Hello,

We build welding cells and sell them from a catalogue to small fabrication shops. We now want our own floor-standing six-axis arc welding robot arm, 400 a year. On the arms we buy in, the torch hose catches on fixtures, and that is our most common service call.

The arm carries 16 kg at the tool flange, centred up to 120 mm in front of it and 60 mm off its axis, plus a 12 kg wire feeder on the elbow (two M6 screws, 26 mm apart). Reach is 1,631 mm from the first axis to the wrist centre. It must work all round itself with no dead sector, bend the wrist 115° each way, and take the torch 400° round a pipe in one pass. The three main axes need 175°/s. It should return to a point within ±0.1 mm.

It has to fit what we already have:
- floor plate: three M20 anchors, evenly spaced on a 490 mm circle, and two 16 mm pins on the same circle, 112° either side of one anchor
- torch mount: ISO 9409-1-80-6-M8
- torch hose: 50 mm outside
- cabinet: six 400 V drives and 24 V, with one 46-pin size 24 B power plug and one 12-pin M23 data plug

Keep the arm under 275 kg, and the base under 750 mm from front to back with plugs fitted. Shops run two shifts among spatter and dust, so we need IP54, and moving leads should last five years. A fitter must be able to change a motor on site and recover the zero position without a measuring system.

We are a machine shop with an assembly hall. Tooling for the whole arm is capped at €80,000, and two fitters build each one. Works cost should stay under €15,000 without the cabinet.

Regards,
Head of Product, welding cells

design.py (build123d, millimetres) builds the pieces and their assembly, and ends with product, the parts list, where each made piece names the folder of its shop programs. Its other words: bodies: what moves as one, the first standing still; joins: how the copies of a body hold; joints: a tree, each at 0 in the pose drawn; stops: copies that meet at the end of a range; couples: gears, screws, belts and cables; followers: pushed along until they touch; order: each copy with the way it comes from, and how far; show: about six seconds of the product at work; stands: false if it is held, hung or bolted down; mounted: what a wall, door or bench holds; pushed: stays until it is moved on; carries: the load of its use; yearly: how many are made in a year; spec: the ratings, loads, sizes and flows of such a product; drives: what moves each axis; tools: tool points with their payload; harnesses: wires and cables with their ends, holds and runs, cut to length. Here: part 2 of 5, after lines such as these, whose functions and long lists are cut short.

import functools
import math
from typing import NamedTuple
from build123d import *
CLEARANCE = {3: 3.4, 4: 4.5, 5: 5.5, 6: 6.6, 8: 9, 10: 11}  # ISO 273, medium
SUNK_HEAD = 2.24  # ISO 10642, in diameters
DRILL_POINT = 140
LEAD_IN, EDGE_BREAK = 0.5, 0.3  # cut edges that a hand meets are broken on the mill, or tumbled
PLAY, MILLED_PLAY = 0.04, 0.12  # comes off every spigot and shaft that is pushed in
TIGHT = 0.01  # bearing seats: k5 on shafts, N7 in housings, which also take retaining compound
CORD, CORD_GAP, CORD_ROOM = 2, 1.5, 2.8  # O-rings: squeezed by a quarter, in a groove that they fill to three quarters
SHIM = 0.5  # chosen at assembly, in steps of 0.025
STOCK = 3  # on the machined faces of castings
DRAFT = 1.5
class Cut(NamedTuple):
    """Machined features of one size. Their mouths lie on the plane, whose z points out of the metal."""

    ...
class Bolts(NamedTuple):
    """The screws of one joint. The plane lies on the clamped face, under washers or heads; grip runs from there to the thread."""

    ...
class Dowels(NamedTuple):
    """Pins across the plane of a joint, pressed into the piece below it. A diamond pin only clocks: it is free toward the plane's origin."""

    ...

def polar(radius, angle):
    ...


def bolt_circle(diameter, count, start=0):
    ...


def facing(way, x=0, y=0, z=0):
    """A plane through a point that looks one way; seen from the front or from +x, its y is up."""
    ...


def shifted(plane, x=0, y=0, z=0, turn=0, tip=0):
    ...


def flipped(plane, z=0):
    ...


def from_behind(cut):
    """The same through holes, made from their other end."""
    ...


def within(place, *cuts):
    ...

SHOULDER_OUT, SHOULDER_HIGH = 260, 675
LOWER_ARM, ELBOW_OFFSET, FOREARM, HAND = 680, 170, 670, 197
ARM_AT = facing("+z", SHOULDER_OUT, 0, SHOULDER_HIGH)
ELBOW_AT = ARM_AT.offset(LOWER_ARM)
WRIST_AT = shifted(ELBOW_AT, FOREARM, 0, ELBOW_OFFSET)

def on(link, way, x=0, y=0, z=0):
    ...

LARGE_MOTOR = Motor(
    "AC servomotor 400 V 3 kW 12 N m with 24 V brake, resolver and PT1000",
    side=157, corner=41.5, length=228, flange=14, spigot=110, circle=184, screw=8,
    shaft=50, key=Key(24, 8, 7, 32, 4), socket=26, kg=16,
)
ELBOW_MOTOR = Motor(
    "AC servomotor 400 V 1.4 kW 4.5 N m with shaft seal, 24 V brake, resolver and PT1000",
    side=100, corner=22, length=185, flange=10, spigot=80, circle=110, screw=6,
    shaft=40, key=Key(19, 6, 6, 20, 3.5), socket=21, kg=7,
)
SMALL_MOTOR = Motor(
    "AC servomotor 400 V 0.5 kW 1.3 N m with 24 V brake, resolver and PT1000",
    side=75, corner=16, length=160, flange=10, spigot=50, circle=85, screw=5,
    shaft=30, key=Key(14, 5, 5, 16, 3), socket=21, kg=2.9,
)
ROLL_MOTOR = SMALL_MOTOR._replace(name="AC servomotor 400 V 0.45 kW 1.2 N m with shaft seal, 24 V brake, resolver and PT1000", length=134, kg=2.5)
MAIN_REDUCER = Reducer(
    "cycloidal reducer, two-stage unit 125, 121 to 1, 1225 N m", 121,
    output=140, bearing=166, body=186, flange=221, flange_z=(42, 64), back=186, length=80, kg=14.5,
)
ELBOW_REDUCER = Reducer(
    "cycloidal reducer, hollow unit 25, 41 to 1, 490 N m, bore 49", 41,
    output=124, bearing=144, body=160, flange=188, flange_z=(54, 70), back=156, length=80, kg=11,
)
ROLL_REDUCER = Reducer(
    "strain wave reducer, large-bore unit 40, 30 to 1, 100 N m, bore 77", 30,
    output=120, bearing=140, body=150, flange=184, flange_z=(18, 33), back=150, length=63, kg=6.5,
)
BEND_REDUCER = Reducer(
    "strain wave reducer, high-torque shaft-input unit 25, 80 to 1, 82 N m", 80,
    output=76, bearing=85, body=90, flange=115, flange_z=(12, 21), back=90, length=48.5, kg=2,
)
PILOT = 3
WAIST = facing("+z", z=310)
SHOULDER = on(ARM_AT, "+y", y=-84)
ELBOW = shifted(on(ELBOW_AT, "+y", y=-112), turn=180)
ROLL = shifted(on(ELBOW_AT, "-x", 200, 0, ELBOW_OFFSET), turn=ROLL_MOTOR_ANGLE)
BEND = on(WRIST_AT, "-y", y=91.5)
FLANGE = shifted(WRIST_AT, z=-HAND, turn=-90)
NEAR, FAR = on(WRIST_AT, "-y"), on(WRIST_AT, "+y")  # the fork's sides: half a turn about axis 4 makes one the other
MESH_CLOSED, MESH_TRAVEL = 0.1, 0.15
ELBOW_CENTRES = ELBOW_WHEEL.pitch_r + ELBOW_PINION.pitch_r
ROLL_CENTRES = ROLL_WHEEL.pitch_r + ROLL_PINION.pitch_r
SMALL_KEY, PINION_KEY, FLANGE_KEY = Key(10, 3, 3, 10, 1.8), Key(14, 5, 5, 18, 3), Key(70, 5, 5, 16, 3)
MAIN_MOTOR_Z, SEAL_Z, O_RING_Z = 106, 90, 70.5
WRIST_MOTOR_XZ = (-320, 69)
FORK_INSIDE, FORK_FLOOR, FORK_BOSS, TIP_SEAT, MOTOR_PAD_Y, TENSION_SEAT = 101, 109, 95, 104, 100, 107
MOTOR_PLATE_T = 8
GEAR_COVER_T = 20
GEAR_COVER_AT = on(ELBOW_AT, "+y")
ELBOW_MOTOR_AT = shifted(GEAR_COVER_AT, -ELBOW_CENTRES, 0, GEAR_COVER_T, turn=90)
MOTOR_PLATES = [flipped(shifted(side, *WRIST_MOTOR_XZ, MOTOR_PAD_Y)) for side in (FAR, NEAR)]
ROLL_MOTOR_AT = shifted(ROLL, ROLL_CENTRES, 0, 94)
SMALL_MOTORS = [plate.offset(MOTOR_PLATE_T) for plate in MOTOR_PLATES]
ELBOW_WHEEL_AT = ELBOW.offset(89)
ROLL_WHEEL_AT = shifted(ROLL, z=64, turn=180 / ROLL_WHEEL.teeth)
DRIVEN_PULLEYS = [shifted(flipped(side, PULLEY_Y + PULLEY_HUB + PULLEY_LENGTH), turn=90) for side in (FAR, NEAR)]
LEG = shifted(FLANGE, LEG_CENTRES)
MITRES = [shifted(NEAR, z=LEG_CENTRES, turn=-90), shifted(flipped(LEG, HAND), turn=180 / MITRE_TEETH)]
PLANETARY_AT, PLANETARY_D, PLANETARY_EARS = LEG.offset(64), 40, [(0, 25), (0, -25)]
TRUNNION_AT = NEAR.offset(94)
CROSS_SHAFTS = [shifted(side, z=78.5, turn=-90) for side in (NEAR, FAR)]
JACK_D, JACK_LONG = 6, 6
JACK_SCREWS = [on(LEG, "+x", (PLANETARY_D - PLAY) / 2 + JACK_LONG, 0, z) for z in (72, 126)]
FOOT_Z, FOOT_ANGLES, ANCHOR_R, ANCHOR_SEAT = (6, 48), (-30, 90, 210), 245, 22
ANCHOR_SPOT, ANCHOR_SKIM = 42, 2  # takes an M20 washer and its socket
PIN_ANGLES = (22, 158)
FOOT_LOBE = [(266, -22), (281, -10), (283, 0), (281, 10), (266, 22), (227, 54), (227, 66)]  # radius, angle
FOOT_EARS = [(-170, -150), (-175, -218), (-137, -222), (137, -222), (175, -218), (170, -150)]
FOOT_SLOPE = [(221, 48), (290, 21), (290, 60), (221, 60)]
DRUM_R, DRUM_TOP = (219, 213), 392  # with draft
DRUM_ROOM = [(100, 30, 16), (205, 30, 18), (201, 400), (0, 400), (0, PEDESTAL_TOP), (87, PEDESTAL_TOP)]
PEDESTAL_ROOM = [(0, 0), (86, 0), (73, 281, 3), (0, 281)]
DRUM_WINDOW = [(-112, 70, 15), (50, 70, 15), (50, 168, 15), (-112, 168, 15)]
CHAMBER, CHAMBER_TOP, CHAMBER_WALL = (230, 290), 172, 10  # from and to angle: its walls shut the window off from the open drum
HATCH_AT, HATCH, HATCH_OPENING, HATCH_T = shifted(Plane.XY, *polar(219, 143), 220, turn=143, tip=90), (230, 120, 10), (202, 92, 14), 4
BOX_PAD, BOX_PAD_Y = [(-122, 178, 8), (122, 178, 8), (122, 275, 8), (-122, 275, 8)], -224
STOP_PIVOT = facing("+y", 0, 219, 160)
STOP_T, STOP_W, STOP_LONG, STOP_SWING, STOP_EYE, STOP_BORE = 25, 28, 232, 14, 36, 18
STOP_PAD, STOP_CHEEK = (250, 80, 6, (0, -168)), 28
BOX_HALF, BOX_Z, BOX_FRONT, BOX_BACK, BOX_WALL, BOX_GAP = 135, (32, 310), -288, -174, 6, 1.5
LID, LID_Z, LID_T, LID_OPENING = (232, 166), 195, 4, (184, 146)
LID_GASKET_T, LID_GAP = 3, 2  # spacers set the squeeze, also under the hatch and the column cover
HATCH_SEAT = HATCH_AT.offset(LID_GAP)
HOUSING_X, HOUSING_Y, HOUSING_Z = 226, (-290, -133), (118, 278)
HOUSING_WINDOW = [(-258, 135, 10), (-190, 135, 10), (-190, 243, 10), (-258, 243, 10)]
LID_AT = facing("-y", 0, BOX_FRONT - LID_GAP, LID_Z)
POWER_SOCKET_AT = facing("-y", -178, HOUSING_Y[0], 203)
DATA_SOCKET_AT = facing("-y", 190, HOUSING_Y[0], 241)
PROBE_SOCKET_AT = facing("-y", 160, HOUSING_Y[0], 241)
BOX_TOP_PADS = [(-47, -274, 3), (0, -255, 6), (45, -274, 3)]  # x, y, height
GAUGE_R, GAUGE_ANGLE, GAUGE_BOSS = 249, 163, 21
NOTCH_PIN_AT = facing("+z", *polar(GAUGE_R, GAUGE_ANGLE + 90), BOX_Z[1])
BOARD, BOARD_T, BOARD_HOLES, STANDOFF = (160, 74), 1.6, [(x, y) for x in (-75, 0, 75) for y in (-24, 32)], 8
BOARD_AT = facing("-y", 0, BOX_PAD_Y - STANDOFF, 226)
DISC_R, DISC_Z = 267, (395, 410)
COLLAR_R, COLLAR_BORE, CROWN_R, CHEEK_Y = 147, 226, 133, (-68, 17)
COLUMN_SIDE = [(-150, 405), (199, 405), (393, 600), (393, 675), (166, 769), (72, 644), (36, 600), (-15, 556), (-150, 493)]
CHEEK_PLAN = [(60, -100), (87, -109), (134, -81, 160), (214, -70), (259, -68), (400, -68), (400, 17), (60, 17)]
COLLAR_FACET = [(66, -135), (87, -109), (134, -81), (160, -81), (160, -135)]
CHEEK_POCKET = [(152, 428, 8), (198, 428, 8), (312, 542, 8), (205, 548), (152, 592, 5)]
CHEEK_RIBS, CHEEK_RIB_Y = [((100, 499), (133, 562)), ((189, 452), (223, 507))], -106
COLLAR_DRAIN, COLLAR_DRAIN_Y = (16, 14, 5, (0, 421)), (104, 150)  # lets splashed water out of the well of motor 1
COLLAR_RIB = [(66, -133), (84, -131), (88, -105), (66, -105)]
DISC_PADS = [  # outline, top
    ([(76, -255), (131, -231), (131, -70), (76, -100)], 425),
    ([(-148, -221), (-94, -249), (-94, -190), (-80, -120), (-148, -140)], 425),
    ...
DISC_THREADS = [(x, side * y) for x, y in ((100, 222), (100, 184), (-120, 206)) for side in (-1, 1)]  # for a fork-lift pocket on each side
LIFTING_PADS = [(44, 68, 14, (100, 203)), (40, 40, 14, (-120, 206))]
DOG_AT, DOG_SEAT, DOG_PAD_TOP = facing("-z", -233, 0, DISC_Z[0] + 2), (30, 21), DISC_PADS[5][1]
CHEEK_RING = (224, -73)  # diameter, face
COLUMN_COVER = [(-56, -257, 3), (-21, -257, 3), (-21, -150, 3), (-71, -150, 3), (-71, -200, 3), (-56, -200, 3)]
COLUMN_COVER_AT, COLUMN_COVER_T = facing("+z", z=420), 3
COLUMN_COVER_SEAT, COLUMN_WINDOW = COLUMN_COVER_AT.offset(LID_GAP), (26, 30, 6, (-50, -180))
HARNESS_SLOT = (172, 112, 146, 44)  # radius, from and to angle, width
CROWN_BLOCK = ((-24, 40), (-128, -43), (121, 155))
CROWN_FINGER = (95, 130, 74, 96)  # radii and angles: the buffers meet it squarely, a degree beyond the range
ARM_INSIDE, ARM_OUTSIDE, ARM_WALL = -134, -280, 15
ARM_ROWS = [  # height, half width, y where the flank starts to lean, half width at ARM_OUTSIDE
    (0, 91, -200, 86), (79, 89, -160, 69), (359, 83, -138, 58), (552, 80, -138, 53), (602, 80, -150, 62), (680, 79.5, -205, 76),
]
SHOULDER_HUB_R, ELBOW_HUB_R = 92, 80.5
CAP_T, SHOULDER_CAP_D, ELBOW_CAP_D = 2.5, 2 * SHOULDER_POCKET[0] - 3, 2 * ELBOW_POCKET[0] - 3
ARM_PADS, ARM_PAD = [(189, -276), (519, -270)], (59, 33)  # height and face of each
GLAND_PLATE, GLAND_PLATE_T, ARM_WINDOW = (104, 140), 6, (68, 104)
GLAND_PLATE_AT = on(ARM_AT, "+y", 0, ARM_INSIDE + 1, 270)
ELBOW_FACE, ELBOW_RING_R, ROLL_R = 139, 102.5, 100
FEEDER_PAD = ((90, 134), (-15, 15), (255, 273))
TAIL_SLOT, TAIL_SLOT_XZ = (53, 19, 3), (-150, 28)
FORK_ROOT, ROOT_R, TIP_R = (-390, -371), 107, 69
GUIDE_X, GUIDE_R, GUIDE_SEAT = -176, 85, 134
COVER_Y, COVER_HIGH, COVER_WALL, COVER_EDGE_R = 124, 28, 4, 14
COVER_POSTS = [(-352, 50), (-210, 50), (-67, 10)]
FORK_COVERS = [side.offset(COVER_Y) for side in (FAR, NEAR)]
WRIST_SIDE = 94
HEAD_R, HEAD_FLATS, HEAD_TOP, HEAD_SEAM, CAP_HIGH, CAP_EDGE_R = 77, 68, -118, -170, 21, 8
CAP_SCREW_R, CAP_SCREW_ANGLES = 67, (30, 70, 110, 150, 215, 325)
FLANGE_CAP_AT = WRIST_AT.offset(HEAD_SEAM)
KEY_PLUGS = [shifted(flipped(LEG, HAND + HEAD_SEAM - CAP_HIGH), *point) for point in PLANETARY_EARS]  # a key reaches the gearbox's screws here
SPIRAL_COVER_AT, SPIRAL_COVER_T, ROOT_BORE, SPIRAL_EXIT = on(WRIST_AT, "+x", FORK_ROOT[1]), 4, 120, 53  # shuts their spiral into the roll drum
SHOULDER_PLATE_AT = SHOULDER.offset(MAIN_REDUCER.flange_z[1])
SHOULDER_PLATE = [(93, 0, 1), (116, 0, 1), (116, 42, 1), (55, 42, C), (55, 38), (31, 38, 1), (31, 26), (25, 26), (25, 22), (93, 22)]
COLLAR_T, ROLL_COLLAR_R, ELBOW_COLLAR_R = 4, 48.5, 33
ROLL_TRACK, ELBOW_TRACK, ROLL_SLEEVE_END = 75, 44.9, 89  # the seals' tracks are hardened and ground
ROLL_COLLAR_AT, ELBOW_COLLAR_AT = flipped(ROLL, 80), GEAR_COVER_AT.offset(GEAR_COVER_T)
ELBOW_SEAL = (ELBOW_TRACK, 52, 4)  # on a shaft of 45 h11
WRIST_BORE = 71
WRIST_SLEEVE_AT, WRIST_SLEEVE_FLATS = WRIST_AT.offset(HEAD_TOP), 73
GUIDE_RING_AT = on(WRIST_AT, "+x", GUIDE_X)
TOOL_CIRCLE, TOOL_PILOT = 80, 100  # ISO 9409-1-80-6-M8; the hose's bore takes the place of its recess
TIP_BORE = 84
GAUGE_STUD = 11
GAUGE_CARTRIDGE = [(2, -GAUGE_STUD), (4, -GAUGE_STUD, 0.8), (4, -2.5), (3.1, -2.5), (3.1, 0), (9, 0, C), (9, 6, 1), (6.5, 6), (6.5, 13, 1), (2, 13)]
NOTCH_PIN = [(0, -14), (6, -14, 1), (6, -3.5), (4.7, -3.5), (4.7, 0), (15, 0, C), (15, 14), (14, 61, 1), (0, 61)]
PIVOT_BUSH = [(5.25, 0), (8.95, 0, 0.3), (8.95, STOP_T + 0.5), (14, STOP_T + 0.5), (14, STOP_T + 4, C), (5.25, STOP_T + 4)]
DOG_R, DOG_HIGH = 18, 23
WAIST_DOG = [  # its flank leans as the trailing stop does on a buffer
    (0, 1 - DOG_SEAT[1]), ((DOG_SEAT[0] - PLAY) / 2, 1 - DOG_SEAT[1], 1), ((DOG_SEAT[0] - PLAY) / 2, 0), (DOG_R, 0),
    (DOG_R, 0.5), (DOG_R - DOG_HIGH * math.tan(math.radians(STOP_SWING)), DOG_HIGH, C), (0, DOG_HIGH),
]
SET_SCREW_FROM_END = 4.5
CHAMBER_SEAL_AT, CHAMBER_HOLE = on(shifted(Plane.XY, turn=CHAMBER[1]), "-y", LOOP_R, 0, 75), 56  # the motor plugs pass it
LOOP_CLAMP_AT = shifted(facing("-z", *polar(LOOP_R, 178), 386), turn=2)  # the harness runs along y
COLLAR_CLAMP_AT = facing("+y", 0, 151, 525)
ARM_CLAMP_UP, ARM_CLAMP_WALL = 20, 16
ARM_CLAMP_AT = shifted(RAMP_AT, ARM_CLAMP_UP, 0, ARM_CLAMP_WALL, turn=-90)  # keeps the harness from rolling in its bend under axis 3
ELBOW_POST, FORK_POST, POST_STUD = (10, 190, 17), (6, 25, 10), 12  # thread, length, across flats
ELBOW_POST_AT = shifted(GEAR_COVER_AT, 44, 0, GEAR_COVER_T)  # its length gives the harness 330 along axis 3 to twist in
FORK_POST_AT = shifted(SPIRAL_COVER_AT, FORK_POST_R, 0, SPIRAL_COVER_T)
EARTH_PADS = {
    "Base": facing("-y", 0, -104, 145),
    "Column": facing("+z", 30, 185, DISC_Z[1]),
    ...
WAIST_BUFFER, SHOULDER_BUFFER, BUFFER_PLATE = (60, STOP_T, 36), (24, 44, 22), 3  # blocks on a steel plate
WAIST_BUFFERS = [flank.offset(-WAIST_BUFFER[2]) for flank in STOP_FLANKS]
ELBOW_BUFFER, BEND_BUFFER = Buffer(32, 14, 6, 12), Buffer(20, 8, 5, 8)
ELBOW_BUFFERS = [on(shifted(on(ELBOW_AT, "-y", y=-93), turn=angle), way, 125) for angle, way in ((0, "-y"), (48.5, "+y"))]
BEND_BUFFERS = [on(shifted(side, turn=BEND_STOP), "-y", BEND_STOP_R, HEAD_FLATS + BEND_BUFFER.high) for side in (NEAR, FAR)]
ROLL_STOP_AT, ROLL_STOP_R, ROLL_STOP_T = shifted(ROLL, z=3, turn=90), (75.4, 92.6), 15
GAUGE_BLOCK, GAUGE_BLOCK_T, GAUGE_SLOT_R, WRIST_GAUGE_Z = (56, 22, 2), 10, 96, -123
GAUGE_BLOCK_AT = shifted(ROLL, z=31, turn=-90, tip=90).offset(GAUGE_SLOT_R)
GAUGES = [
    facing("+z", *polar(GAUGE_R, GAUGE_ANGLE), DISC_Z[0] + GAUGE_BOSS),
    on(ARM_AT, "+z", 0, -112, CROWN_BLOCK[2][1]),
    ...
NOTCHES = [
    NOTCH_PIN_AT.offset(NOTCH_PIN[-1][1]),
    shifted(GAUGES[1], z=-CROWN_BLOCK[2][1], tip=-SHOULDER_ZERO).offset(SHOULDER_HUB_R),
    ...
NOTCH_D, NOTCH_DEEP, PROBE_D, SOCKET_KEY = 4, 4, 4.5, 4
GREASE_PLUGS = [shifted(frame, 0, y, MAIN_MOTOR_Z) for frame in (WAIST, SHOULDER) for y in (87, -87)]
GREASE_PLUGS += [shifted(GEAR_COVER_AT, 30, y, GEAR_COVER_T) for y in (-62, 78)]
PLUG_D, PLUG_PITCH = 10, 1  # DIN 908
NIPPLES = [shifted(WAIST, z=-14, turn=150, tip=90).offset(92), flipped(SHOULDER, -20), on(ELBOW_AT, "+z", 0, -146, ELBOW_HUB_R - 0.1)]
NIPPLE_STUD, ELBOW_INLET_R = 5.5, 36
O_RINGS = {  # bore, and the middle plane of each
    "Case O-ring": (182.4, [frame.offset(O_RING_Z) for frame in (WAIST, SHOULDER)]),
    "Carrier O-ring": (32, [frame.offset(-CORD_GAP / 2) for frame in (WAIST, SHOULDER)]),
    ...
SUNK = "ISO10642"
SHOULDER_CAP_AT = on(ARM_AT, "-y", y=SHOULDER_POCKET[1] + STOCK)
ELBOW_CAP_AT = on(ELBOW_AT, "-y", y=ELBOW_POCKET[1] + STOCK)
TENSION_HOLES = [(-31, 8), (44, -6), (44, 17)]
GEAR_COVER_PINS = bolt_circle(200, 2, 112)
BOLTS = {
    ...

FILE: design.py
    "Arm clamp screw": Bolts(flipped(ARM_CLAMP_AT, -ARM_CLAMP_WALL), [(0, 0)], 8, 25, ARM_CLAMP_WALL, SUNK),
}
DOWELS = {
    "Waist dowel": Dowels(flipped(WAIST), [(40, 0)], 8, 20, 9, diamond=True),
    "Shoulder dowel": Dowels(flipped(SHOULDER), [(40, 0)], 8, 20, 9, diamond=True),
    "Elbow dowel": Dowels(flipped(ELBOW), [(0, -52)], 6, 16, 7, diamond=True),
    "Roll dowel": Dowels(flipped(ROLL), [(0, 52)], 6, 12, 5, diamond=True),
    "Fork dowel": Dowels(flipped(ROLL, -80), [polar(91, 18)], 6, 16, 7),
    "Gear cover dowel": Dowels(GEAR_COVER_AT, GEAR_COVER_PINS[:1], 5, 16, 7),
    "Gear cover diamond pin": Dowels(GEAR_COVER_AT, GEAR_COVER_PINS[1:], 5, 16, 7, diamond=True),
}
WASHED = {name.replace("screw", "washer"): joint for name, joint in BOLTS.items() if joint.washer}
B, D = BOLTS, DOWELS


def gauge_hole(axis, wall):
    """The cartridge's thread, and the way of the probe's pin through the rest of the wall."""
    return Cut("drill", GAUGES[axis - 1], PROBE_D, wall), Cut("tap", GAUGES[axis - 1], 8, GAUGE_STUD + 2)


def notch(axis):
    return Cut("notch", NOTCHES[axis - 1], NOTCH_D, NOTCH_DEEP)


def plug_holes(*which):
    return [Cut("tap through", GREASE_PLUGS[k], PLUG_D, 20, fine=PLUG_PITCH) for k in which]


def nipple_hole(axis, d, depth):
    return Cut("drill", NIPPLES[axis - 1], d, depth), Cut("tap", NIPPLES[axis - 1], PLUG_D, NIPPLE_STUD + 2.5, fine=PLUG_PITCH)


def buffer_holes(buffer, seats):
    return [Cut("tap", seat, buffer.thread, buffer.stud + 1.5) for seat in seats]


def o_ring_seat(name, face):
    return Cut("seat", face, O_RINGS[name][0] + 2 * CORD, CORD_GAP)


def sleeve_seat(joint, top, collar, bore, depth):
    """The sleeve's screwed collar shuts the O-ring's groove."""
    return [
        Cut("seat", top, 2 * collar + 0.2, COLLAR_T),
        Cut("fit", top.offset(-COLLAR_T), bore + 2 * CORD_GAP, CORD_ROOM),
        Cut("seat", top.offset(-COLLAR_T - CORD_ROOM), bore, depth - COLLAR_T - CORD_ROOM),
        B[f"{joint} sleeve screw"].tapped(),
    ]


def main_motor_seat(frame):
    top = frame.offset(MAIN_MOTOR_Z)
    return [
        Cut("fit", top, LARGE_MOTOR.spigot, 4),
        Cut("fit", top.offset(-4), 62, MAIN_MOTOR_Z - 4 - SEAL_Z),
        Cut("seat", frame.offset(SEAL_Z), 54, 4),
    ]


# ---------------------------------------------------------------- what is machined on each piece

BASE_CUTS = [
    Cut("face", facing("-z", z=-STOCK), (92, 92), STOCK, [polar(236, -a) for a in FOOT_ANGLES]),
    B["Waist carrier screw"].sunk(STOCK, 22),
    Cut("drill", facing("-z"), 22, ANCHOR_SEAT + ANCHOR_SKIM, [polar(ANCHOR_R, -a) for a in FOOT_ANGLES]),  # M20 anchors
    Cut("counterbore", facing("+z", z=ANCHOR_SEAT + ANCHOR_SKIM), ANCHOR_SPOT, ANCHOR_SKIM, [polar(ANCHOR_R, a) for a in FOOT_ANGLES]),
    Cut("ream through", facing("-z"), 16, ANCHOR_SEAT + ANCHOR_SKIM, [polar(ANCHOR_R, a) for a in PIN_ANGLES]),  # locating pins
    Cut("drill", facing("-z", 0, 150, FOOT_Z[0]), 11, DRUM_ROOM[0][1] - FOOT_Z[0]),  # drains the drum
    Cut("floor", WAIST.offset(PILOT + STOCK), 180, STOCK),
    Cut("fit", WAIST.offset(PILOT), MAIN_REDUCER.output, PILOT),
    o_ring_seat("Carrier O-ring", WAIST),
    from_behind(B["Waist carrier screw"].clear()),
    D["Waist dowel"].above(),
    Cut("counterbore", WAIST, 14, 18),
    *nipple_hole(1, 8, 88),
    B["Base earth screw"].tapped(),
    Cut("face", HATCH_AT.offset(STOCK), (HATCH[0] + 6, HATCH[1] + 6), STOCK),
    B["Hatch screw"].tapped(),
    Cut("face", facing("-y", 0, BOX_PAD_Y - STOCK, 226), (250, 104), STOCK),
    B["Box screw"].tapped(),
    Cut("tap", BOARD_AT.offset(-STANDOFF), 3, 7, BOARD_HOLES),
    Cut("face", STOP_PIVOT.offset(STOCK), (38, 38), STOCK),
    B["Pivot screw"].tapped(through=23),
    B["Right buffer screw"].clear(),
    B["Left buffer screw"].clear(),
]
BUFFER_SCREW_SEATS = [Cut("flank", flipped(seat, -STOP_CHEEK - STOCK), WAIST_BUFFER[:2], STOCK) for seat in WAIST_BUFFERS]
BOX_CUTS = [
    Cut("face", facing("-y", 0, BOX_FRONT - STOCK, sum(BOX_Z) / 2), (284, 284), STOCK),
    B["Box screw"].sunk(BOX_PAD_Y - 50 - BOX_FRONT, 14),
    B["Box screw"].clear(),
    B["Lid screw"].tapped(),
    Cut("seat", facing("+y", 0, BOX_PAD_Y + STOCK, 220), 26, STOCK, B["Box screw"].points),
    *[Cut("face", facing(way, x, -226, 171), (132, 284), STOCK) for way, x in (("-x", -BOX_HALF - STOCK), ("+x", BOX_HALF + STOCK))],
    from_behind(B["Left housing screw"].clear()),
    from_behind(B["Right housing screw"].clear()),
    Cut("tap through", NOTCH_PIN_AT, 12, 18),
]
LEFT_HOUSING_CUTS = [
    Cut("face", facing("+x", STOCK - BOX_HALF, -228, 198), (132, 166), STOCK),
    B["Left housing screw"].tapped(through=10),
    Cut("pocket", shifted(POWER_SOCKET_AT, turn=90), (112, 36, 5), BOX_WALL),  # cut-out of a heavy-duty housing, size 24 B
    B["Power socket screw"].tapped(through=BOX_WALL),
]
RIGHT_HOUSING_CUTS = [
    Cut("face", facing("-x", BOX_HALF - STOCK, -228, 198), (132, 166), STOCK),
    B["Right housing screw"].tapped(through=10),
    Cut("drill", DATA_SOCKET_AT, 20, BOX_WALL),
    B["Data socket screw"].tapped(through=BOX_WALL),
    Cut("tap through", PROBE_SOCKET_AT, 16, BOX_WALL),  # M16 x 1.5 of an M12 panel socket
]
COLUMN_CUTS = [
    Cut("floor", flipped(WAIST, MAIN_REDUCER.flange_z[1] - STOCK), 254, STOCK),
    Cut("fit", flipped(WAIST, MAIN_REDUCER.flange_z[1]), MAIN_REDUCER.back, 22),
    B["Waist case screw"].tapped(),
    B["Loop clamp screw"].sunk(11),
    from_behind(B["Loop clamp screw"].clear()),
    Cut("counterbore", DOG_AT.offset(2), 2 * DOG_R + 2, 2),
    Cut("fit", DOG_AT, *DOG_SEAT),
    B["Dog screw"].clear(),
    Cut("counterbore", GAUGES[0].offset(12), 22, 12),
    Cut("tap through", GAUGES[0], 8, GAUGE_BOSS),
    B["Column earth screw"].tapped(through=DISC_Z[1] - DISC_Z[0]),
    Cut("floor", WAIST.offset(MAIN_MOTOR_Z + STOCK), 214, STOCK),
    *main_motor_seat(WAIST),
    B["Waist motor screw"].tapped(),
    *map(from_behind, plug_holes(0, 1)),
    Cut("tap", facing("+z", z=DISC_PADS[0][1]), 12, 18, DISC_THREADS),
    Cut("face", COLUMN_COVER_AT.offset(STOCK), (52, 109), STOCK, [(-46, -203.5)]),
    B["Column cover screw"].tapped(),
    Cut("seat", on(ARM_AT, "+y", y=CHEEK_Y[1]), 233, 59),
    Cut("fit", SHOULDER.offset(MAIN_REDUCER.flange_z[0]), MAIN_REDUCER.body, 36),
    B["Shoulder case screw"].tapped(spare=1.5),
    B["Collar clamp screw"].tapped(),
    *gauge_hole(2, 60.5),
]
LOWER_ARM_CUTS = within(
    ARM_AT,
    Cut("floor", SHOULDER.offset(PILOT + STOCK), 2 * SHOULDER_HUB_R, STOCK),
    Cut("floor", ELBOW.offset(PILOT + STOCK), 2 * ELBOW_HUB_R, STOCK),
    Cut("fit", SHOULDER.offset(PILOT), MAIN_REDUCER.output, PILOT),
    Cut("fit", ELBOW.offset(PILOT), ELBOW_REDUCER.output, PILOT),
    o_ring_seat("Carrier O-ring", SHOULDER),
    o_ring_seat("Elbow carrier O-ring", ELBOW),
    Cut("fit", ELBOW.offset(-CORD_GAP), *ELBOW_SEAL[1:]),
    D["Shoulder dowel"].above(),
    D["Elbow dowel"].above(),
    Cut("face", GLAND_PLATE_AT.offset(STOCK), (GLAND_PLATE[0] + 6, GLAND_PLATE[1] + 6), STOCK),
    B["Gland plate screw"].tapped(through=ARM_WALL + 1),
    Cut("floor", SHOULDER_CAP_AT.offset(STOCK), SHOULDER_CAP_D + 1, STOCK),
    Cut("floor", ELBOW_CAP_AT.offset(STOCK), ELBOW_CAP_D + 1, STOCK),
    B["Shoulder carrier screw"].sunk(14),
    from_behind(B["Shoulder carrier screw"].clear()),
    B["Elbow carrier screw"].sunk(13),
    from_behind(B["Elbow carrier screw"].clear()),
    B["Shoulder cap screw"].tapped(),
    B["Elbow cap screw"].tapped(),
    *[Cut("tap", on(ARM_AT, "-y", 0, y, z), 8, 12, [(-15, 0), (15, 0)]) for z, y in ARM_PADS],
    B["Arm earth screw"].tapped(through=ARM_WALL),
    B["Arm clamp screw"].clear(),
    Cut("tap through", NIPPLES[1], PLUG_D, 20 - CORD_GAP, fine=PLUG_PITCH),
    Cut("drill", on(ELBOW_AT, "+y", 0, ELBOW.origin.Y, ELBOW_INLET_R), 6, 37),
    *nipple_hole(3, 5, ELBOW_HUB_R - ELBOW_INLET_R - 1.5),
    notch(2),
    notch(3),
    B["Front buffer screw"].tapped(),
    B["Rear buffer screw"].tapped(),
)
ELBOW_HOUSING_CUTS = within(
    ELBOW_AT,
    Cut("floor", GEAR_COVER_AT.offset(STOCK), 216, STOCK),
    Cut("seat", GEAR_COVER_AT, 189, 58),
    Cut("seat", GEAR_COVER_AT, 46, 26, [(-ELBOW_CENTRES, 0)]),
    Cut("fit", ELBOW.offset(ELBOW_REDUCER.flange_z[0]), ELBOW_REDUCER.body, 38),
    B["Elbow case screw"].tapped(),
    B["Gear cover screw"].tapped(),
    D["Gear cover dowel"].below(),
    D["Gear cover diamond pin"].below(),
    Cut("floor", on(ELBOW_AT, "+x", ELBOW_FACE + STOCK, 0, ELBOW_OFFSET), 208, STOCK),
    Cut("fit", flipped(ROLL, 61), ROLL_REDUCER.back, 3),
    Cut("seat", flipped(ROLL, 64), 112, 16),
    Cut("seat", flipped(ROLL, 61), 43, 30, [(ROLL_CENTRES, 0)]),
    *sleeve_seat("Roll", ROLL_COLLAR_AT, ROLL_COLLAR_R, ROLL_TRACK, 18),
    B["Roll case screw"].tapped(),
    Cut("floor", ROLL_MOTOR_AT.offset(STOCK), 104, STOCK),
    Cut("fit", ROLL_MOTOR_AT, ROLL_MOTOR.spigot, PILOT + CORD_GAP),
    B["Roll motor screw"].tapped(spare=1.5),
    Cut("tap", on(ELBOW_AT, "+z", 112, 0, FEEDER_PAD[2][1]), 6, 12, [(-13, 0), (13, 0)]),
    *gauge_hole(3, 42),
    *buffer_holes(ELBOW_BUFFER, ELBOW_BUFFERS),
    B["Elbow earth screw"].tapped(),
)
GEAR_COVER_CUTS = within(
    GEAR_COVER_AT,
    Cut("fit", ELBOW_MOTOR_AT, ELBOW_MOTOR.spigot, PILOT + CORD_GAP),
    Cut("seat", ELBOW_MOTOR_AT, 46, GEAR_COVER_T),
    *sleeve_seat("Elbow", ELBOW_COLLAR_AT, ELBOW_COLLAR_R, 45, GEAR_COVER_T),
    B["Gear cover screw"].clear(),
    B["Elbow motor screw"].tapped(),
    Cut("tap", ELBOW_POST_AT, ELBOW_POST[0], POST_STUD + 1),
    *plug_holes(4, 5),
    D["Gear cover dowel"].above(),
    D["Gear cover diamond pin"].above(),
    Cut("pocket", flipped(GEAR_COVER_AT), TAIL_SLOT, 4, [TAIL_SLOT_XZ]),
)
FORK_CUTS = within(
    WRIST_AT,
    Cut("face", on(WRIST_AT, "-x", FORK_ROOT[0] - PILOT - STOCK), (176, 176), STOCK),
    Cut("spigot", on(WRIST_AT, "-x", FORK_ROOT[0] - PILOT), (164 - MILLED_PLAY, 222), PILOT),
    B["Fork screw"].tapped(),
    D["Fork dowel"].above(),
    Cut("floor", GUIDE_RING_AT.offset(STOCK), 176, STOCK),
    Cut("seat", GUIDE_RING_AT, GUIDE_SEAT, 16),
    B["Guide ring screw"].tapped(),
    Cut("tap", FORK_POST_AT.offset(-SPIRAL_COVER_T), FORK_POST[0], POST_STUD),
    B["Spiral cover screw"].tapped(),
    B["Fork earth screw"].tapped(),
    *[
        cut
        for side, plate, name in zip((FAR, NEAR), MOTOR_PLATES, ("Far", "Near"))
        for cut in (
            Cut("face", shifted(side, -140, 18, COVER_Y + STOCK), (500, 180), STOCK),
            Cut("seat", side.offset(FORK_FLOOR), 114, FORK_FLOOR - TIP_SEAT),
            Cut("line", side.offset(TIP_SEAT), TIP_BORE, TIP_SEAT - FORK_BOSS + STOCK),
            Cut("flank", flipped(side, FORK_BOSS - STOCK), (132, 132), STOCK),
            Cut("flank", shifted(plate, 8, 0, STOCK), (96, 78), STOCK),
            Cut("seat", side.offset(FORK_FLOOR), 48, FORK_FLOOR - MOTOR_PAD_Y + STOCK, [WRIST_MOTOR_XZ]),
            Cut("pocket", shifted(side, *WRIST_MOTOR_XZ, FORK_FLOOR), (21, 17, 8.5), FORK_FLOOR - TENSION_SEAT, TENSION_HOLES),
            Cut("pocket", B[f"{name} tension screw"].plane, (9.5, 5.5, 2.7), TENSION_SEAT - MOTOR_PAD_Y + 0.5, TENSION_HOLES),
            B[f"{name} cover screw"].tapped(),
        )
    ],
    Cut("bored", NEAR.offset(TIP_SEAT), TIP_BORE, 2 * TIP_SEAT + 1),  # both seats of axis 5, in line
    B["Bend hub screw"].tapped(through=TIP_SEAT - FORK_BOSS),
    B["Bearing cap screw"].tapped(through=TIP_SEAT - FORK_BOSS),
    from_behind(Cut("tap through", GAUGES[4], 8, COVER_Y - FORK_INSIDE)),
    *buffer_holes(BEND_BUFFER, BEND_BUFFERS),
)
FORK_COVER_CUTS = [
    Cut("face", facing("-z", -160, 18, -STOCK), (470, 184), STOCK),
    Cut("counterbore", facing("+z", z=COVER_HIGH), 18, 8, COVER_POSTS),
    *within(FORK_COVERS[0], B["Far cover screw"].clear()),
]
WRIST_BODY_CUTS = within(
    WRIST_AT,
    Cut("face", FAR.offset(WRIST_SIDE + STOCK), (136, 136), STOCK),
    Cut("seat", FAR.offset(WRIST_SIDE), 117, 23.5),
    Cut("fit", flipped(BEND, BEND_REDUCER.flange_z[1]), BEND_REDUCER.back, 28.5),
    B["Bend case screw"].tapped(),
    Cut("face", TRUNNION_AT.offset(STOCK), (80, 80), STOCK),
    Cut("fit", TRUNNION_AT, 36, 26),
    B["Trunnion screw"].tapped(),
    Cut("face", shifted(flipped(FLANGE_CAP_AT, -STOCK), 0, 9), (142, 178), STOCK),
    Cut("fit", flipped(FLANGE_CAP_AT), 114, 22),
    Cut("fit", flipped(FLANGE_CAP_AT, 22), 90 - TIGHT, 18 + SHIM),
    Cut("seat", flipped(FLANGE_CAP_AT, 40), 84, 3.5),
    Cut("seat", flipped(FLANGE_CAP_AT, 43.5), WRIST_BORE, 8.5),
    Cut("counterbore", flipped(LEG, 27), PLANETARY_D - 1, 189),
    Cut("bored", flipped(LEG, 27), PLANETARY_D, 110, [(-MESH_TRAVEL, 0), (MESH_TRAVEL, 0)]),
    *[Cut("tap through", jack, JACK_D, JACK_LONG + 0.5) for jack in JACK_SCREWS],
    Cut("pocket", shifted(flipped(LEG, 27), turn=90), (63, 13, 6.5), 37),
    B["Planetary screw"].tapped(),
    B["Flange cap screw"].tapped(),
    from_behind(B["Wrist sleeve screw"].tapped(through=8.5)),
    *gauge_hole(6, 30),
    notch(5),
)
FLANGE_CAP_CUTS = [
    Cut("spigot", facing("+z", z=4), (114 - MILLED_PLAY, 200), 4),
    Cut("fit", facing("+z", z=4), 90 - TIGHT, 10),
    Cut("seat", facing("+z", z=-6), 84, 3),
    Cut("fit", facing("-z", z=-CAP_HIGH), 115, 9.5),
    Cut("seat", facing("-z", z=9.5 - CAP_HIGH), TOOL_PILOT + 3, 2.5),
    Cut("pocket", facing("-z", 0, -WRIST_SIDE, -CAP_HIGH), (24, 16, 5.5), CAP_HIGH - 10),
    *within(FLANGE_CAP_AT, *[Cut("tap through", plug, JACK_D, CAP_HIGH) for plug in KEY_PLUGS]),
    *[Cut("pocket", shifted(facing("-z", z=-CAP_HIGH), turn=-a), (26, 11, 5.5), CAP_HIGH - 10, [(CAP_SCREW_R + 7.5, 0)]) for a in CAP_SCREW_ANGLES],
    *within(FLANGE_CAP_AT, B["Flange cap screw"].clear()),
]
SHOULDER_PLATE_CUTS = within(
    SHOULDER_PLATE_AT,
    B["Shoulder case screw"].sunk(13),
    B["Shoulder case screw"].clear(depth=29),
    B["Shoulder motor screw"].tapped(),
    *plug_holes(2, 3),
)
ROLL_HOUSING_CUTS = within(
    ROLL,
    from_behind(B["Roll case screw"].clear(start=6)),
    B["Roll stop screw"].sunk(11),
    B["Roll stop screw"].clear(depth=17),
    Cut("pocket", GAUGE_BLOCK_AT.offset(4), (80, GAUGE_BLOCK[1] + 0.3, 6.5), 4),
    Cut("drill", GAUGES[3].offset(-GAUGE_BLOCK_T), CLEARANCE[8], 4),
    B["Gauge block screw"].tapped(),
)
ROLL_STOP_CUTS = within(ROLL_STOP_AT, B["Roll stop screw"].tapped(through=ROLL_STOP_T))
GAUGE_BLOCK_CUTS = within(GAUGE_BLOCK_AT, B["Gauge block screw"].clear(), Cut("tap through", GAUGES[3], 8, GAUGE_BLOCK_T))
WAIST_DOG_CUTS = within(DOG_AT, B["Dog screw"].tapped())
HATCH_CUTS = within(HATCH_SEAT, B["Hatch screw"].clear(depth=HATCH_T))
ROLL_DRUM_CUTS = within(
    ROLL,
    from_behind(B["Roll output screw"].clear()),
    B["Fork screw"].sunk(12),
    B["Fork screw"].clear(),
    D["Roll dowel"].above(),
    D["Fork dowel"].below(),
    notch(4),
)
NOTCH_PIN_CUTS = within(NOTCH_PIN_AT, notch(1)._replace(depth=SOCKET_KEY + NOTCH_DEEP))
ELBOW_SLEEVE_CUTS = within(GEAR_COVER_AT, B["Elbow sleeve screw"].clear())
ROLL_SLEEVE_CUTS = within(ROLL, B["Roll sleeve screw"].clear())
WRIST_SLEEVE_CUTS = within(WRIST_SLEEVE_AT, from_behind(B["Wrist sleeve screw"].clear()))
GUIDE_RING_CUTS = within(GUIDE_RING_AT, B["Guide ring screw"].clear())
ELBOW_WHEEL_CUTS = within(ELBOW_WHEEL_AT, B["Elbow wheel screw"].clear())
ROLL_WHEEL_CUTS = within(ROLL_WHEEL_AT, B["Roll wheel screw"].clear())
BEND_HUB_CUTS = within(FAR.offset(TIP_SEAT), B["Bend hub screw"].clear(), B["Bend output screw"].sunk(5.5), B["Bend output screw"].clear())
BEARING_CAP_CUTS = within(NEAR.offset(TIP_SEAT), B["Bearing cap screw"].clear())
TRUNNION_CUTS = within(TRUNNION_AT, B["Trunnion screw"].clear())
FLANGE_KEY_Z, MITRE_KEY_Z, PULLEY_KEY_Z, PINION_KEY_Z = 44, 17.5, 13, 11


def key_seat(key, frame, z):
    return Cut("pocket", shifted(frame, z=z, tip=90).offset(key.shaft / 2), (key.length, key.width, key.width / 2), key.sunk)


TOOL_FLANGE_CUTS = [
    Cut("tap", facing("-z"), 8, 12, bolt_circle(TOOL_CIRCLE, 6, 30)),
    Cut("ream", facing("-z"), 8, 8, [(TOOL_CIRCLE / 2, 0)]),
    key_seat(FLANGE_KEY, Plane.XY, FLANGE_KEY_Z),
    *within(FLANGE, notch(6)),
]
CROSS_SHAFT_CUTS = within(CROSS_SHAFTS[0], key_seat(SMALL_KEY, MITRES[0], MITRE_KEY_Z), key_seat(SMALL_KEY, DRIVEN_PULLEYS[1], PULLEY_KEY_Z))
MOTOR_PLATE_CUTS = within(
    MOTOR_PLATES[0],
    Cut("fit", SMALL_MOTORS[0], SMALL_MOTOR.spigot, MOTOR_PLATE_T),
    B["Bend motor screw"].tapped(through=MOTOR_PLATE_T),
    from_behind(B["Far tension screw"].tapped(through=MOTOR_PLATE_T)),
)
GLAND_PLATE_CUTS = within(GLAND_PLATE_AT, B["Gland plate screw"].clear(), B["Gland screw"].tapped(through=GLAND_PLATE_T))
STOP_CUTS = [Cut("drill", facing("+z", z=STOP_T), STOP_BORE, STOP_T)]
LID_CUTS = within(LID_AT, B["Lid screw"].clear(depth=LID_T))
COLUMN_COVER_CUTS = within(COLUMN_COVER_SEAT, B["Column cover screw"].clear(depth=COLUMN_COVER_T))
SHOULDER_CAP_CUTS = within(SHOULDER_CAP_AT, B["Shoulder cap screw"].clear())
ELBOW_CAP_CUTS = within(ELBOW_CAP_AT, B["Elbow cap screw"].clear())


def set_screw_hole(blank):
    """The M4 thread across a pinion's hub, a quarter turn from its keyway."""
    (hub, end), bore = blank[-2][:2], blank[0][0]
    return [Cut("tap through", facing("+y", 0, hub, end - SET_SCREW_FROM_END), 4, hub - bore + 1)]


# ---------------------------------------------------------------- sketches and features

ADD, CUT, KEEP = Mode.ADD, Mode.SUBTRACT, Mode.INTERSECT


def outline(points, corner=fillet):
    """A polygon; a third number at a point is the radius, or chamfer, of that corner."""
    area = sum(a[0] * b[1] - b[0] * a[1] for a, b in zip(points, [*points[1:], points[0]]))
    with BuildSketch() as shape:
        Polygon(*[p[:2] for p in (points if area > 0 else points[::-1])], align=None)
        for x, y, size in (p for p in points if len(p) == 3):
            corner(shape.vertices().sort_by_distance((x, y, 0))[0], size)
    return shape.sketch


def disc(d, at=(0, 0), bore=0):
    with BuildSketch() as shape:
        with Locations(at):
            Circle(d / 2)
            if bore:
                Circle(bore / 2, mode=CUT)
    return shape.sketch


def oblong(width, height, radius=0, at=(0, 0)):
    with BuildSketch() as shape:
        with Locations(at):
            if 2 * radius == height:
                SlotOverall(width, height)
            elif radius:
                RectangleRounded(width, height, radius)
            else:
                Rectangle(width, height)
    return shape.sketch


def hexagon(across_flats):
    return outline(bolt_circle(across_flats / math.cos(math.pi / 6), 6))


def sector(inner, outer, start, end):
    with BuildSketch() as shape:
        with BuildLine():
            for radius in (inner, outer):
                CenterArc((0, 0), radius, start, end - start)
            for angle in (start, end):
                Line(polar(inner, angle), polar(outer, angle))
        make_face()
    return shape.sketch


def wedge(inner, outer, start, end, inset):
    """A sector whose flanks are set back by the height of the buffers that meet them."""
    return sector(inner, outer, start, end) - [Rot(0, 0, angle) * oblong(3 * outer, 2 * inset) for angle in (start, end)]


def rib(start, end, width):
    (x0, y0), (x1, y1) = start, end
    place = Pos((x0 + x1) / 2, (y0 + y1) / 2) * Rot(0, 0, math.degrees(math.atan2(y1 - y0, x1 - x0)))
    return place * oblong(math.dist(start, end) + width, width, width / 2)


def prism(sketch, start, end, plane=Plane.XY, mode=ADD, taper=0):
    way = plane.z_dir * math.copysign(1, end - start)
    extrude(plane.offset(start) * sketch, abs(end - start), dir=way, taper=taper, mode=mode)


def along_y(sketch, start, end, mode=ADD, taper=0):
    """Extrudes a sketch in x and z."""
    prism(sketch, -start, -end, Plane.XZ, mode, taper)

def along_x(sketch, start, end, mode=ADD):
    """Extrudes a sketch in y and z."""
    prism(sketch, start, end, Plane.YZ, mode)


def block(x, y, z, radius=0, mode=ADD):
    prism(oblong(abs(x[1] - x[0]), abs(y[1] - y[0]), radius, (sum(x) / 2, sum(y) / 2)), *z, mode=mode)


def spin(section, plane=Plane.XY, mode=ADD, corner=chamfer):
    """Revolves a section of radii and heights about the plane's z."""
    revolve(plane.location * (Plane.XZ * outline(section, corner)), Axis(plane.origin, plane.z_dir), mode=mode)


def pilot_drill(cut):
    """Diameter and full depth of the hole that is drilled before tapping or reaming."""
    if "tap" in cut.kind:
        return round(cut.size - cut.pitch, 1), cut.depth + cut.spare * cut.pitch
    return round(cut.size - 0.2, 1), cut.depth + 1


def cutter(cut):
    """The room that one machined feature takes."""
    with BuildPart() as room:
        if cut.kind in ("face", "flank", "pocket"):
            prism(oblong(*cut.size), -cut.depth, 0)
        elif cut.kind == "spigot":
            inner, outer = cut.size[0] / 2, cut.size[1] / 2
            spin([(inner - LEAD_IN, 0), (inner, -LEAD_IN), (inner, -cut.depth), (outer, -cut.depth), (outer, 0)])
        else:
            r = cut.size / 2
            mouth, floor = [(r, 0)], [(0, -cut.depth)]
            if cut.kind in ("fit", "line"):
                mouth = [(r + LEAD_IN, 0), (r, -LEAD_IN)]
            if cut.kind == "countersink":
                mouth = [(sink_diameter(cut) / 2, 0), (r, r - sink_diameter(cut) / 2)]
            if cut.kind in ("tap", "ream"):
                d, deep = pilot_drill(cut)
                floor = [(d / 2, -cut.depth), (d / 2, -deep), (0, -deep - d / 2 / math.tan(math.radians(DRILL_POINT / 2)))]
            spin([(0, 0), *mouth, (r, -cut.depth), *floor])
    return room.part


def sink_diameter(cut):
    return SUNK_HEAD * next(d for d, hole in CLEARANCE.items() if hole == cut.size)


def machine(cuts):
    rooms = [cut.plane.location * Pos(x, y) * room for cut, room in zip(cuts, map(cutter, cuts)) for x, y in cut.points]
    if rooms:
        add(rooms, mode=CUT)


def machined(blank, cuts):
    with BuildPart() as piece:
        add(blank)
        machine(cuts)
    return piece.part


def turned(section, cuts=()):
    with BuildPart() as piece:
        spin(section)
        machine(cuts)
    return piece.part


def plate(sketch, thickness, cuts=()):
    with BuildPart() as piece:
        prism(sketch, 0, thickness)
        machine(cuts)
    return piece.part


def keyway(key, start, end):
    block((0, key.top + 0.2), (-key.width / 2, key.width / 2), (start, end), mode=CUT)


def cut_teeth(gear):
    """Involute gaps of 20 degrees, with a tooth on +x."""
    base, root = gear.pitch_r * math.cos(math.radians(20)), gear.pitch_r - 1.25 * gear.module
    first, last = max(base, root), gear.tip_r + 0.2

    def unrolled(radius):
        angle = math.acos(base / radius)
        return math.tan(angle) - angle

    def half_gap(radius):
        at_pitch = (math.pi * gear.module / 2 + gear.backlash) / (2 * gear.pitch_r)
        return math.degrees(at_pitch + unrolled(radius) - unrolled(gear.pitch_r))

    with BuildSketch(mode=Mode.PRIVATE) as gap:
        with BuildLine():
            for side in (1, -1):
                ThreePointArc(*[polar(r, side * half_gap(r)) for r in (first, (first + last) / 2, last)])
            foot = [polar(r, half_gap(first)) for r in sorted({first, root}, reverse=True)]
            Polyline(*foot, *[(x, -y) for x, y in foot[::-1]])
            Line(polar(last, half_gap(last)), polar(last, -half_gap(last)))
        make_face()
    gaps = [Rot(0, 0, (k + 0.5) * 360 / gear.teeth) * gap.face() for k in range(gear.teeth)]
    prism(Sketch(gaps), *gear.z, mode=CUT)


# ---------------------------------------------------------------- base


def drum_section(gap=0):
    return [(0, FOOT_Z[0]), (DRUM_R[0] + gap, FOOT_Z[0]), (DRUM_R[0] + gap, FOOT_Z[1]), (DRUM_R[1] + gap, DRUM_TOP), (0, DRUM_TOP)]


def foot_outlines():
    return outline([polar(r, a + turn) for a in FOOT_ANGLES for r, turn in FOOT_LOBE]), outline(FOOT_EARS)


@functools.cache
def chamber_room():
    with BuildPart() as room:
        spin(DRUM_ROOM, corner=fillet)
        prism(wedge(80, 210, *CHAMBER, CHAMBER_WALL / 2), 0, CHAMBER_TOP, mode=KEEP)
        along_y(outline(DRUM_WINDOW), -260, -160)
    return room.part


@functools.cache
def base_casting():
    with BuildPart() as base:
        for foot in foot_outlines():
            prism(foot, *FOOT_Z, taper=DRAFT)
        for angle in FOOT_ANGLES:
            lobe = shifted(Plane.XY, turn=angle)
            prism(outline(FOOT_SLOPE), -170, 170, Plane(lobe.location * Plane.XZ.location), CUT)
            prism(oblong(90, 96, 6, (267, 0)), ANCHOR_SEAT + ANCHOR_SKIM, 60, lobe, CUT, taper=-DRAFT)
            spin([(0, -STOCK), (43, -STOCK), (44, FOOT_Z[0]), (0, FOOT_Z[0])], shifted(lobe, 236))
        spin(drum_section())
        along_y(outline(BOX_PAD), BOX_PAD_Y - STOCK, -160)
        prism(oblong(*HATCH), -26, STOCK, HATCH_AT)
        prism(oblong(*STOP_PAD), -56, -STOCK, STOP_PIVOT)
        for seat in WAIST_BUFFERS:
            root = seat.y_dir.Y * -STOP_T / 2
            prism(oblong(WAIST_BUFFER[0], 2 * STOP_T, 2, (0, root)), -STOP_CHEEK - STOCK, 0, seat)
        spin(DRUM_ROOM, mode=CUT, corner=fillet)
        for angle in CHAMBER:
            prism(oblong(120, CHAMBER_WALL, 0, (150, 0)), FOOT_Z[0], CHAMBER_TOP + CHAMBER_WALL, shifted(Plane.XY, turn=angle))
        prism(sector(90, 210, *CHAMBER), CHAMBER_TOP, CHAMBER_TOP + CHAMBER_WALL)
        spin(PEDESTAL_ROOM, mode=CUT, corner=fillet)
        along_y(outline(DRUM_WINDOW), -230, -160, CUT)
        prism(disc(CHAMBER_HOLE), -CHAMBER_WALL, CHAMBER_WALL, CHAMBER_SEAL_AT, CUT)
        prism(oblong(*HATCH_OPENING), -30, STOCK, HATCH_AT, CUT)
        prism(disc(STOP_EYE), -23, STOCK, STOP_PIVOT)
        prism(disc(24), -16, 0, EARTH_PADS["Base"])
        prism(disc(22), -8, 0, NIPPLES[0])
    return base.part


def make_base():
    return machined(base_casting(), BASE_CUTS + BUFFER_SCREW_SEATS)


def box_room():
    return oblong(2 * (BOX_HALF - BOX_WALL), BOX_Z[1] - BOX_Z[0] - 2 * BOX_WALL, 5, (0, sum(BOX_Z) / 2))


@functools.cache
def base_envelope():
    """Drum and foot, larger by the gap that the bead fills."""
    with BuildPart() as envelope:
        spin(drum_section(BOX_GAP))
        for foot in foot_outlines():
            prism(offset(foot, BOX_GAP, kind=Kind.INTERSECTION, mode=Mode.PRIVATE), FOOT_Z[0], FOOT_Z[1] + BOX_GAP)
    return envelope.part


@functools.cache
def box_casting():
    with BuildPart() as box:
        block((-BOX_HALF - STOCK, BOX_HALF + STOCK), (BOX_FRONT - STOCK, BOX_BACK), BOX_Z)
        along_y(box_room(), BOX_FRONT + BOX_WALL, -150, CUT)
        add(base_envelope(), mode=CUT)
        for point in B["Box screw"].points:
            prism(disc(20, point), -50 - STOCK, 10, B["Box screw"].plane)
        for point in B["Lid screw"].points:
            prism(disc(14, point), -20, -4, LID_AT)
        prism(disc(30), -18, -2, NOTCH_PIN_AT)
        prism(oblong(*LID_OPENING, 8), -10, 5, LID_AT, CUT)
        for side in (1, -1):
            along_x(outline(HOUSING_WINDOW), side * (BOX_HALF - BOX_WALL - 1), side * 150, CUT)
        for x, y, high in BOX_TOP_PADS:
            prism(oblong(30, 20, 2, (x, y)), BOX_Z[1], BOX_Z[1] + high)
    return box.part


def make_connector_box():
    return machined(box_casting(), BOX_CUTS)


@functools.cache
def housing_casting(side):
    (front, back), (low, high), wall = HOUSING_Y, HOUSING_Z, BOX_WALL
    with BuildPart() as room:
        block((side * (BOX_HALF + 10), side * (HOUSING_X - wall)), (front + wall, back - wall), (low + wall, high - wall))
        fillet(room.edges(), 3)
        spin(drum_section(BOX_GAP + wall), mode=CUT)
    with BuildPart() as housing:
        block((side * (BOX_HALF - STOCK), side * HOUSING_X), HOUSING_Y, HOUSING_Z)
        add(room.part, mode=CUT)
        spin(drum_section(BOX_GAP), mode=CUT)
        along_x(outline(HOUSING_WINDOW), side * 120, side * 150, CUT)
    return housing.part


def make_left_housing():
    return machined(housing_casting(-1), LEFT_HOUSING_CUTS)


def make_right_housing():
    return machined(housing_casting(1), RIGHT_HOUSING_CUTS)


def make_box_lid():
    return plate(oblong(*LID, 2), LID_T, LID_CUTS)


def make_lid_gasket():
    with BuildPart() as gasket:
        with BuildSketch():
            RectangleRounded(*LID, 2)
            RectangleRounded(*LID_OPENING, 8, mode=CUT)
            with Locations(*B["Lid screw"].points):
                Circle(5.2, mode=CUT)
        extrude(amount=LID_GASKET_T)
    return gasket.part


def make_resolver_board():
    return plate(oblong(*BOARD), BOARD_T, [Cut("drill", facing("+z", z=BOARD_T), 3.2, BOARD_T, BOARD_HOLES)])


def make_hatch():
    return plate(oblong(*HATCH), HATCH_T, HATCH_CUTS)


def cover_gasket(sketch, opening, joint):
    """Foam in the cover's outline, with room for the spacers."""
    return plate(sketch - [opening, *[disc(10.4, point) for point in B[joint].points]], LID_GASKET_T)


def make_hatch_gasket():
    return cover_gasket(oblong(*HATCH), oblong(*HATCH_OPENING), "Hatch screw")


def stop_outline():
    with BuildSketch() as shape:
        Circle(STOP_EYE / 2)
        add(oblong(STOP_W, STOP_LONG, 2, (0, -STOP_LONG / 2)))
        fillet([v for v in shape.vertices() if -STOP_EYE / 2 < v.Y < -1], 10)
    return shape.sketch


def make_trailing_stop():
    return plate(stop_outline(), STOP_T, STOP_CUTS)


def make_waist_dog():
    return turned(WAIST_DOG, WAIST_DOG_CUTS)


def make_pivot_bush():
    return turned(PIVOT_BUSH)


def socket_stud(section, cuts=()):
    """A turned piece that is screwed in with a hexagon key."""
    top = section[-1][1]
    with BuildPart() as piece:
        spin(section)
        machine(cuts)
        prism(hexagon(SOCKET_KEY), top - SOCKET_KEY, top, mode=CUT)
    return piece.part


def make_notch_pin():
    return socket_stud(NOTCH_PIN, NOTCH_PIN_CUTS)


def make_gauge_cartridge():
    return socket_stud(GAUGE_CARTRIDGE)


# ---------------------------------------------------------------- column


def harness_slot(inset=0):
    radius, start, end, width = HARNESS_SLOT
    with BuildSketch() as slot:
        SlotArc(Edge.make_three_point_arc(*[polar(radius, a) for a in (start, (start + end) / 2, end)]), width - 2 * inset)
    return slot.sketch


@functools.cache
def column_casting():
    low, high = DISC_Z
    seat = WAIST.origin.Z + MAIN_REDUCER.flange_z[1] - STOCK
    floor = WAIST.origin.Z + MAIN_MOTOR_Z + STOCK
    with BuildSketch() as side:
        add(outline(COLUMN_SIDE))
        add(disc(2 * CROWN_R, (SHOULDER_OUT, SHOULDER_HIGH)))
    with BuildPart() as column:
        spin([(0, low), (COLLAR_R, low), (COLLAR_R - 7, 800), (0, 800)])
        prism(outline(COLLAR_FACET), low, 820, mode=CUT)
        prism(outline(CHEEK_PLAN), low, 820)
        along_y(side.sketch, -200, 200, KEEP)
        spin([(0, seat), (121, seat), (123, low, 6), (DISC_R + 0.5, low), (DISC_R, high, 2), (0, high)], corner=fillet)
        for points, top in DISC_PADS:
            prism(outline(points), high, top, taper=DRAFT)
        prism(outline(COLUMN_COVER), high, COLUMN_COVER_AT.origin.Z + STOCK, taper=DRAFT)
        prism(outline(COLLAR_RIB), high, 508, taper=DRAFT)
        for pad in LIFTING_PADS:
            prism(oblong(*pad), high, DISC_PADS[0][1], taper=DRAFT)
        prism(disc(48, (DOG_AT.origin.X, 0)), high, DOG_PAD_TOP, taper=DRAFT)
        for ends in CHEEK_RIBS:
            along_y(rib(*ends, 16), CHEEK_RIB_Y, -60)
        along_y(disc(CHEEK_RING[0], (SHOULDER_OUT, SHOULDER_HIGH)), CHEEK_RING[1], -60)
        x, y, z = CROWN_BLOCK
        block([SHOULDER_OUT + v for v in x], y, [SHOULDER_HIGH + v for v in z], 1.5)
        along_y(Pos(SHOULDER_OUT, SHOULDER_HIGH) * sector(*CROWN_FINGER), y[0], -60)
        spin([(0, -10), (15, -10), (14, STOCK), (0, STOCK)], GAUGES[0])
        prism(disc(24), -12, 0, LOOP_CLAMP_AT, taper=DRAFT)
        prism(oblong(54, 22, 6, (7, 0)), -16, 0, COLLAR_CLAMP_AT)
        spin([(0, floor), (COLLAR_BORE / 2, floor, 4), (COLLAR_BORE / 2, 800), (0, 800)], mode=CUT, corner=fillet)
        along_y(oblong(*COLLAR_DRAIN), *COLLAR_DRAIN_Y, CUT)
        along_y(outline(CHEEK_POCKET), -50, 30, CUT)
        prism(harness_slot(), low - 1, high + 1, mode=CUT)
        prism(oblong(*COLUMN_WINDOW), low - 1, 430, mode=CUT)  # to look at the harness loop
    return column.part


def make_column():
    return machined(column_casting(), COLUMN_CUTS)


def make_column_cover():
    return plate(outline(COLUMN_COVER), COLUMN_COVER_T, COLUMN_COVER_CUTS)


def make_column_cover_gasket():
    return cover_gasket(outline(COLUMN_COVER), oblong(*COLUMN_WINDOW), "Column cover screw")


def make_shoulder_plate():
    return turned(SHOULDER_PLATE, SHOULDER_PLATE_CUTS)


# ---------------------------------------------------------------- lower arm


def arm_shank(wall=0):
    sections = []
    for z, half, crease, outer in ARM_ROWS:
        flank = [(half - wall, ARM_INSIDE), (half - wall + (crease - ARM_INSIDE) / 50, crease), (outer - wall, ARM_OUTSIDE)]
        sections.append(Pos(0, 0, z) * outline([*flank, *[(-x, y) for x, y in flank[::-1]]]))
    loft(sections, ruled=True)


def hub_radius(r, y):
    """A hub narrows from the arm's inner face toward its reducer."""
    return r - (y - ARM_INSIDE) / 50
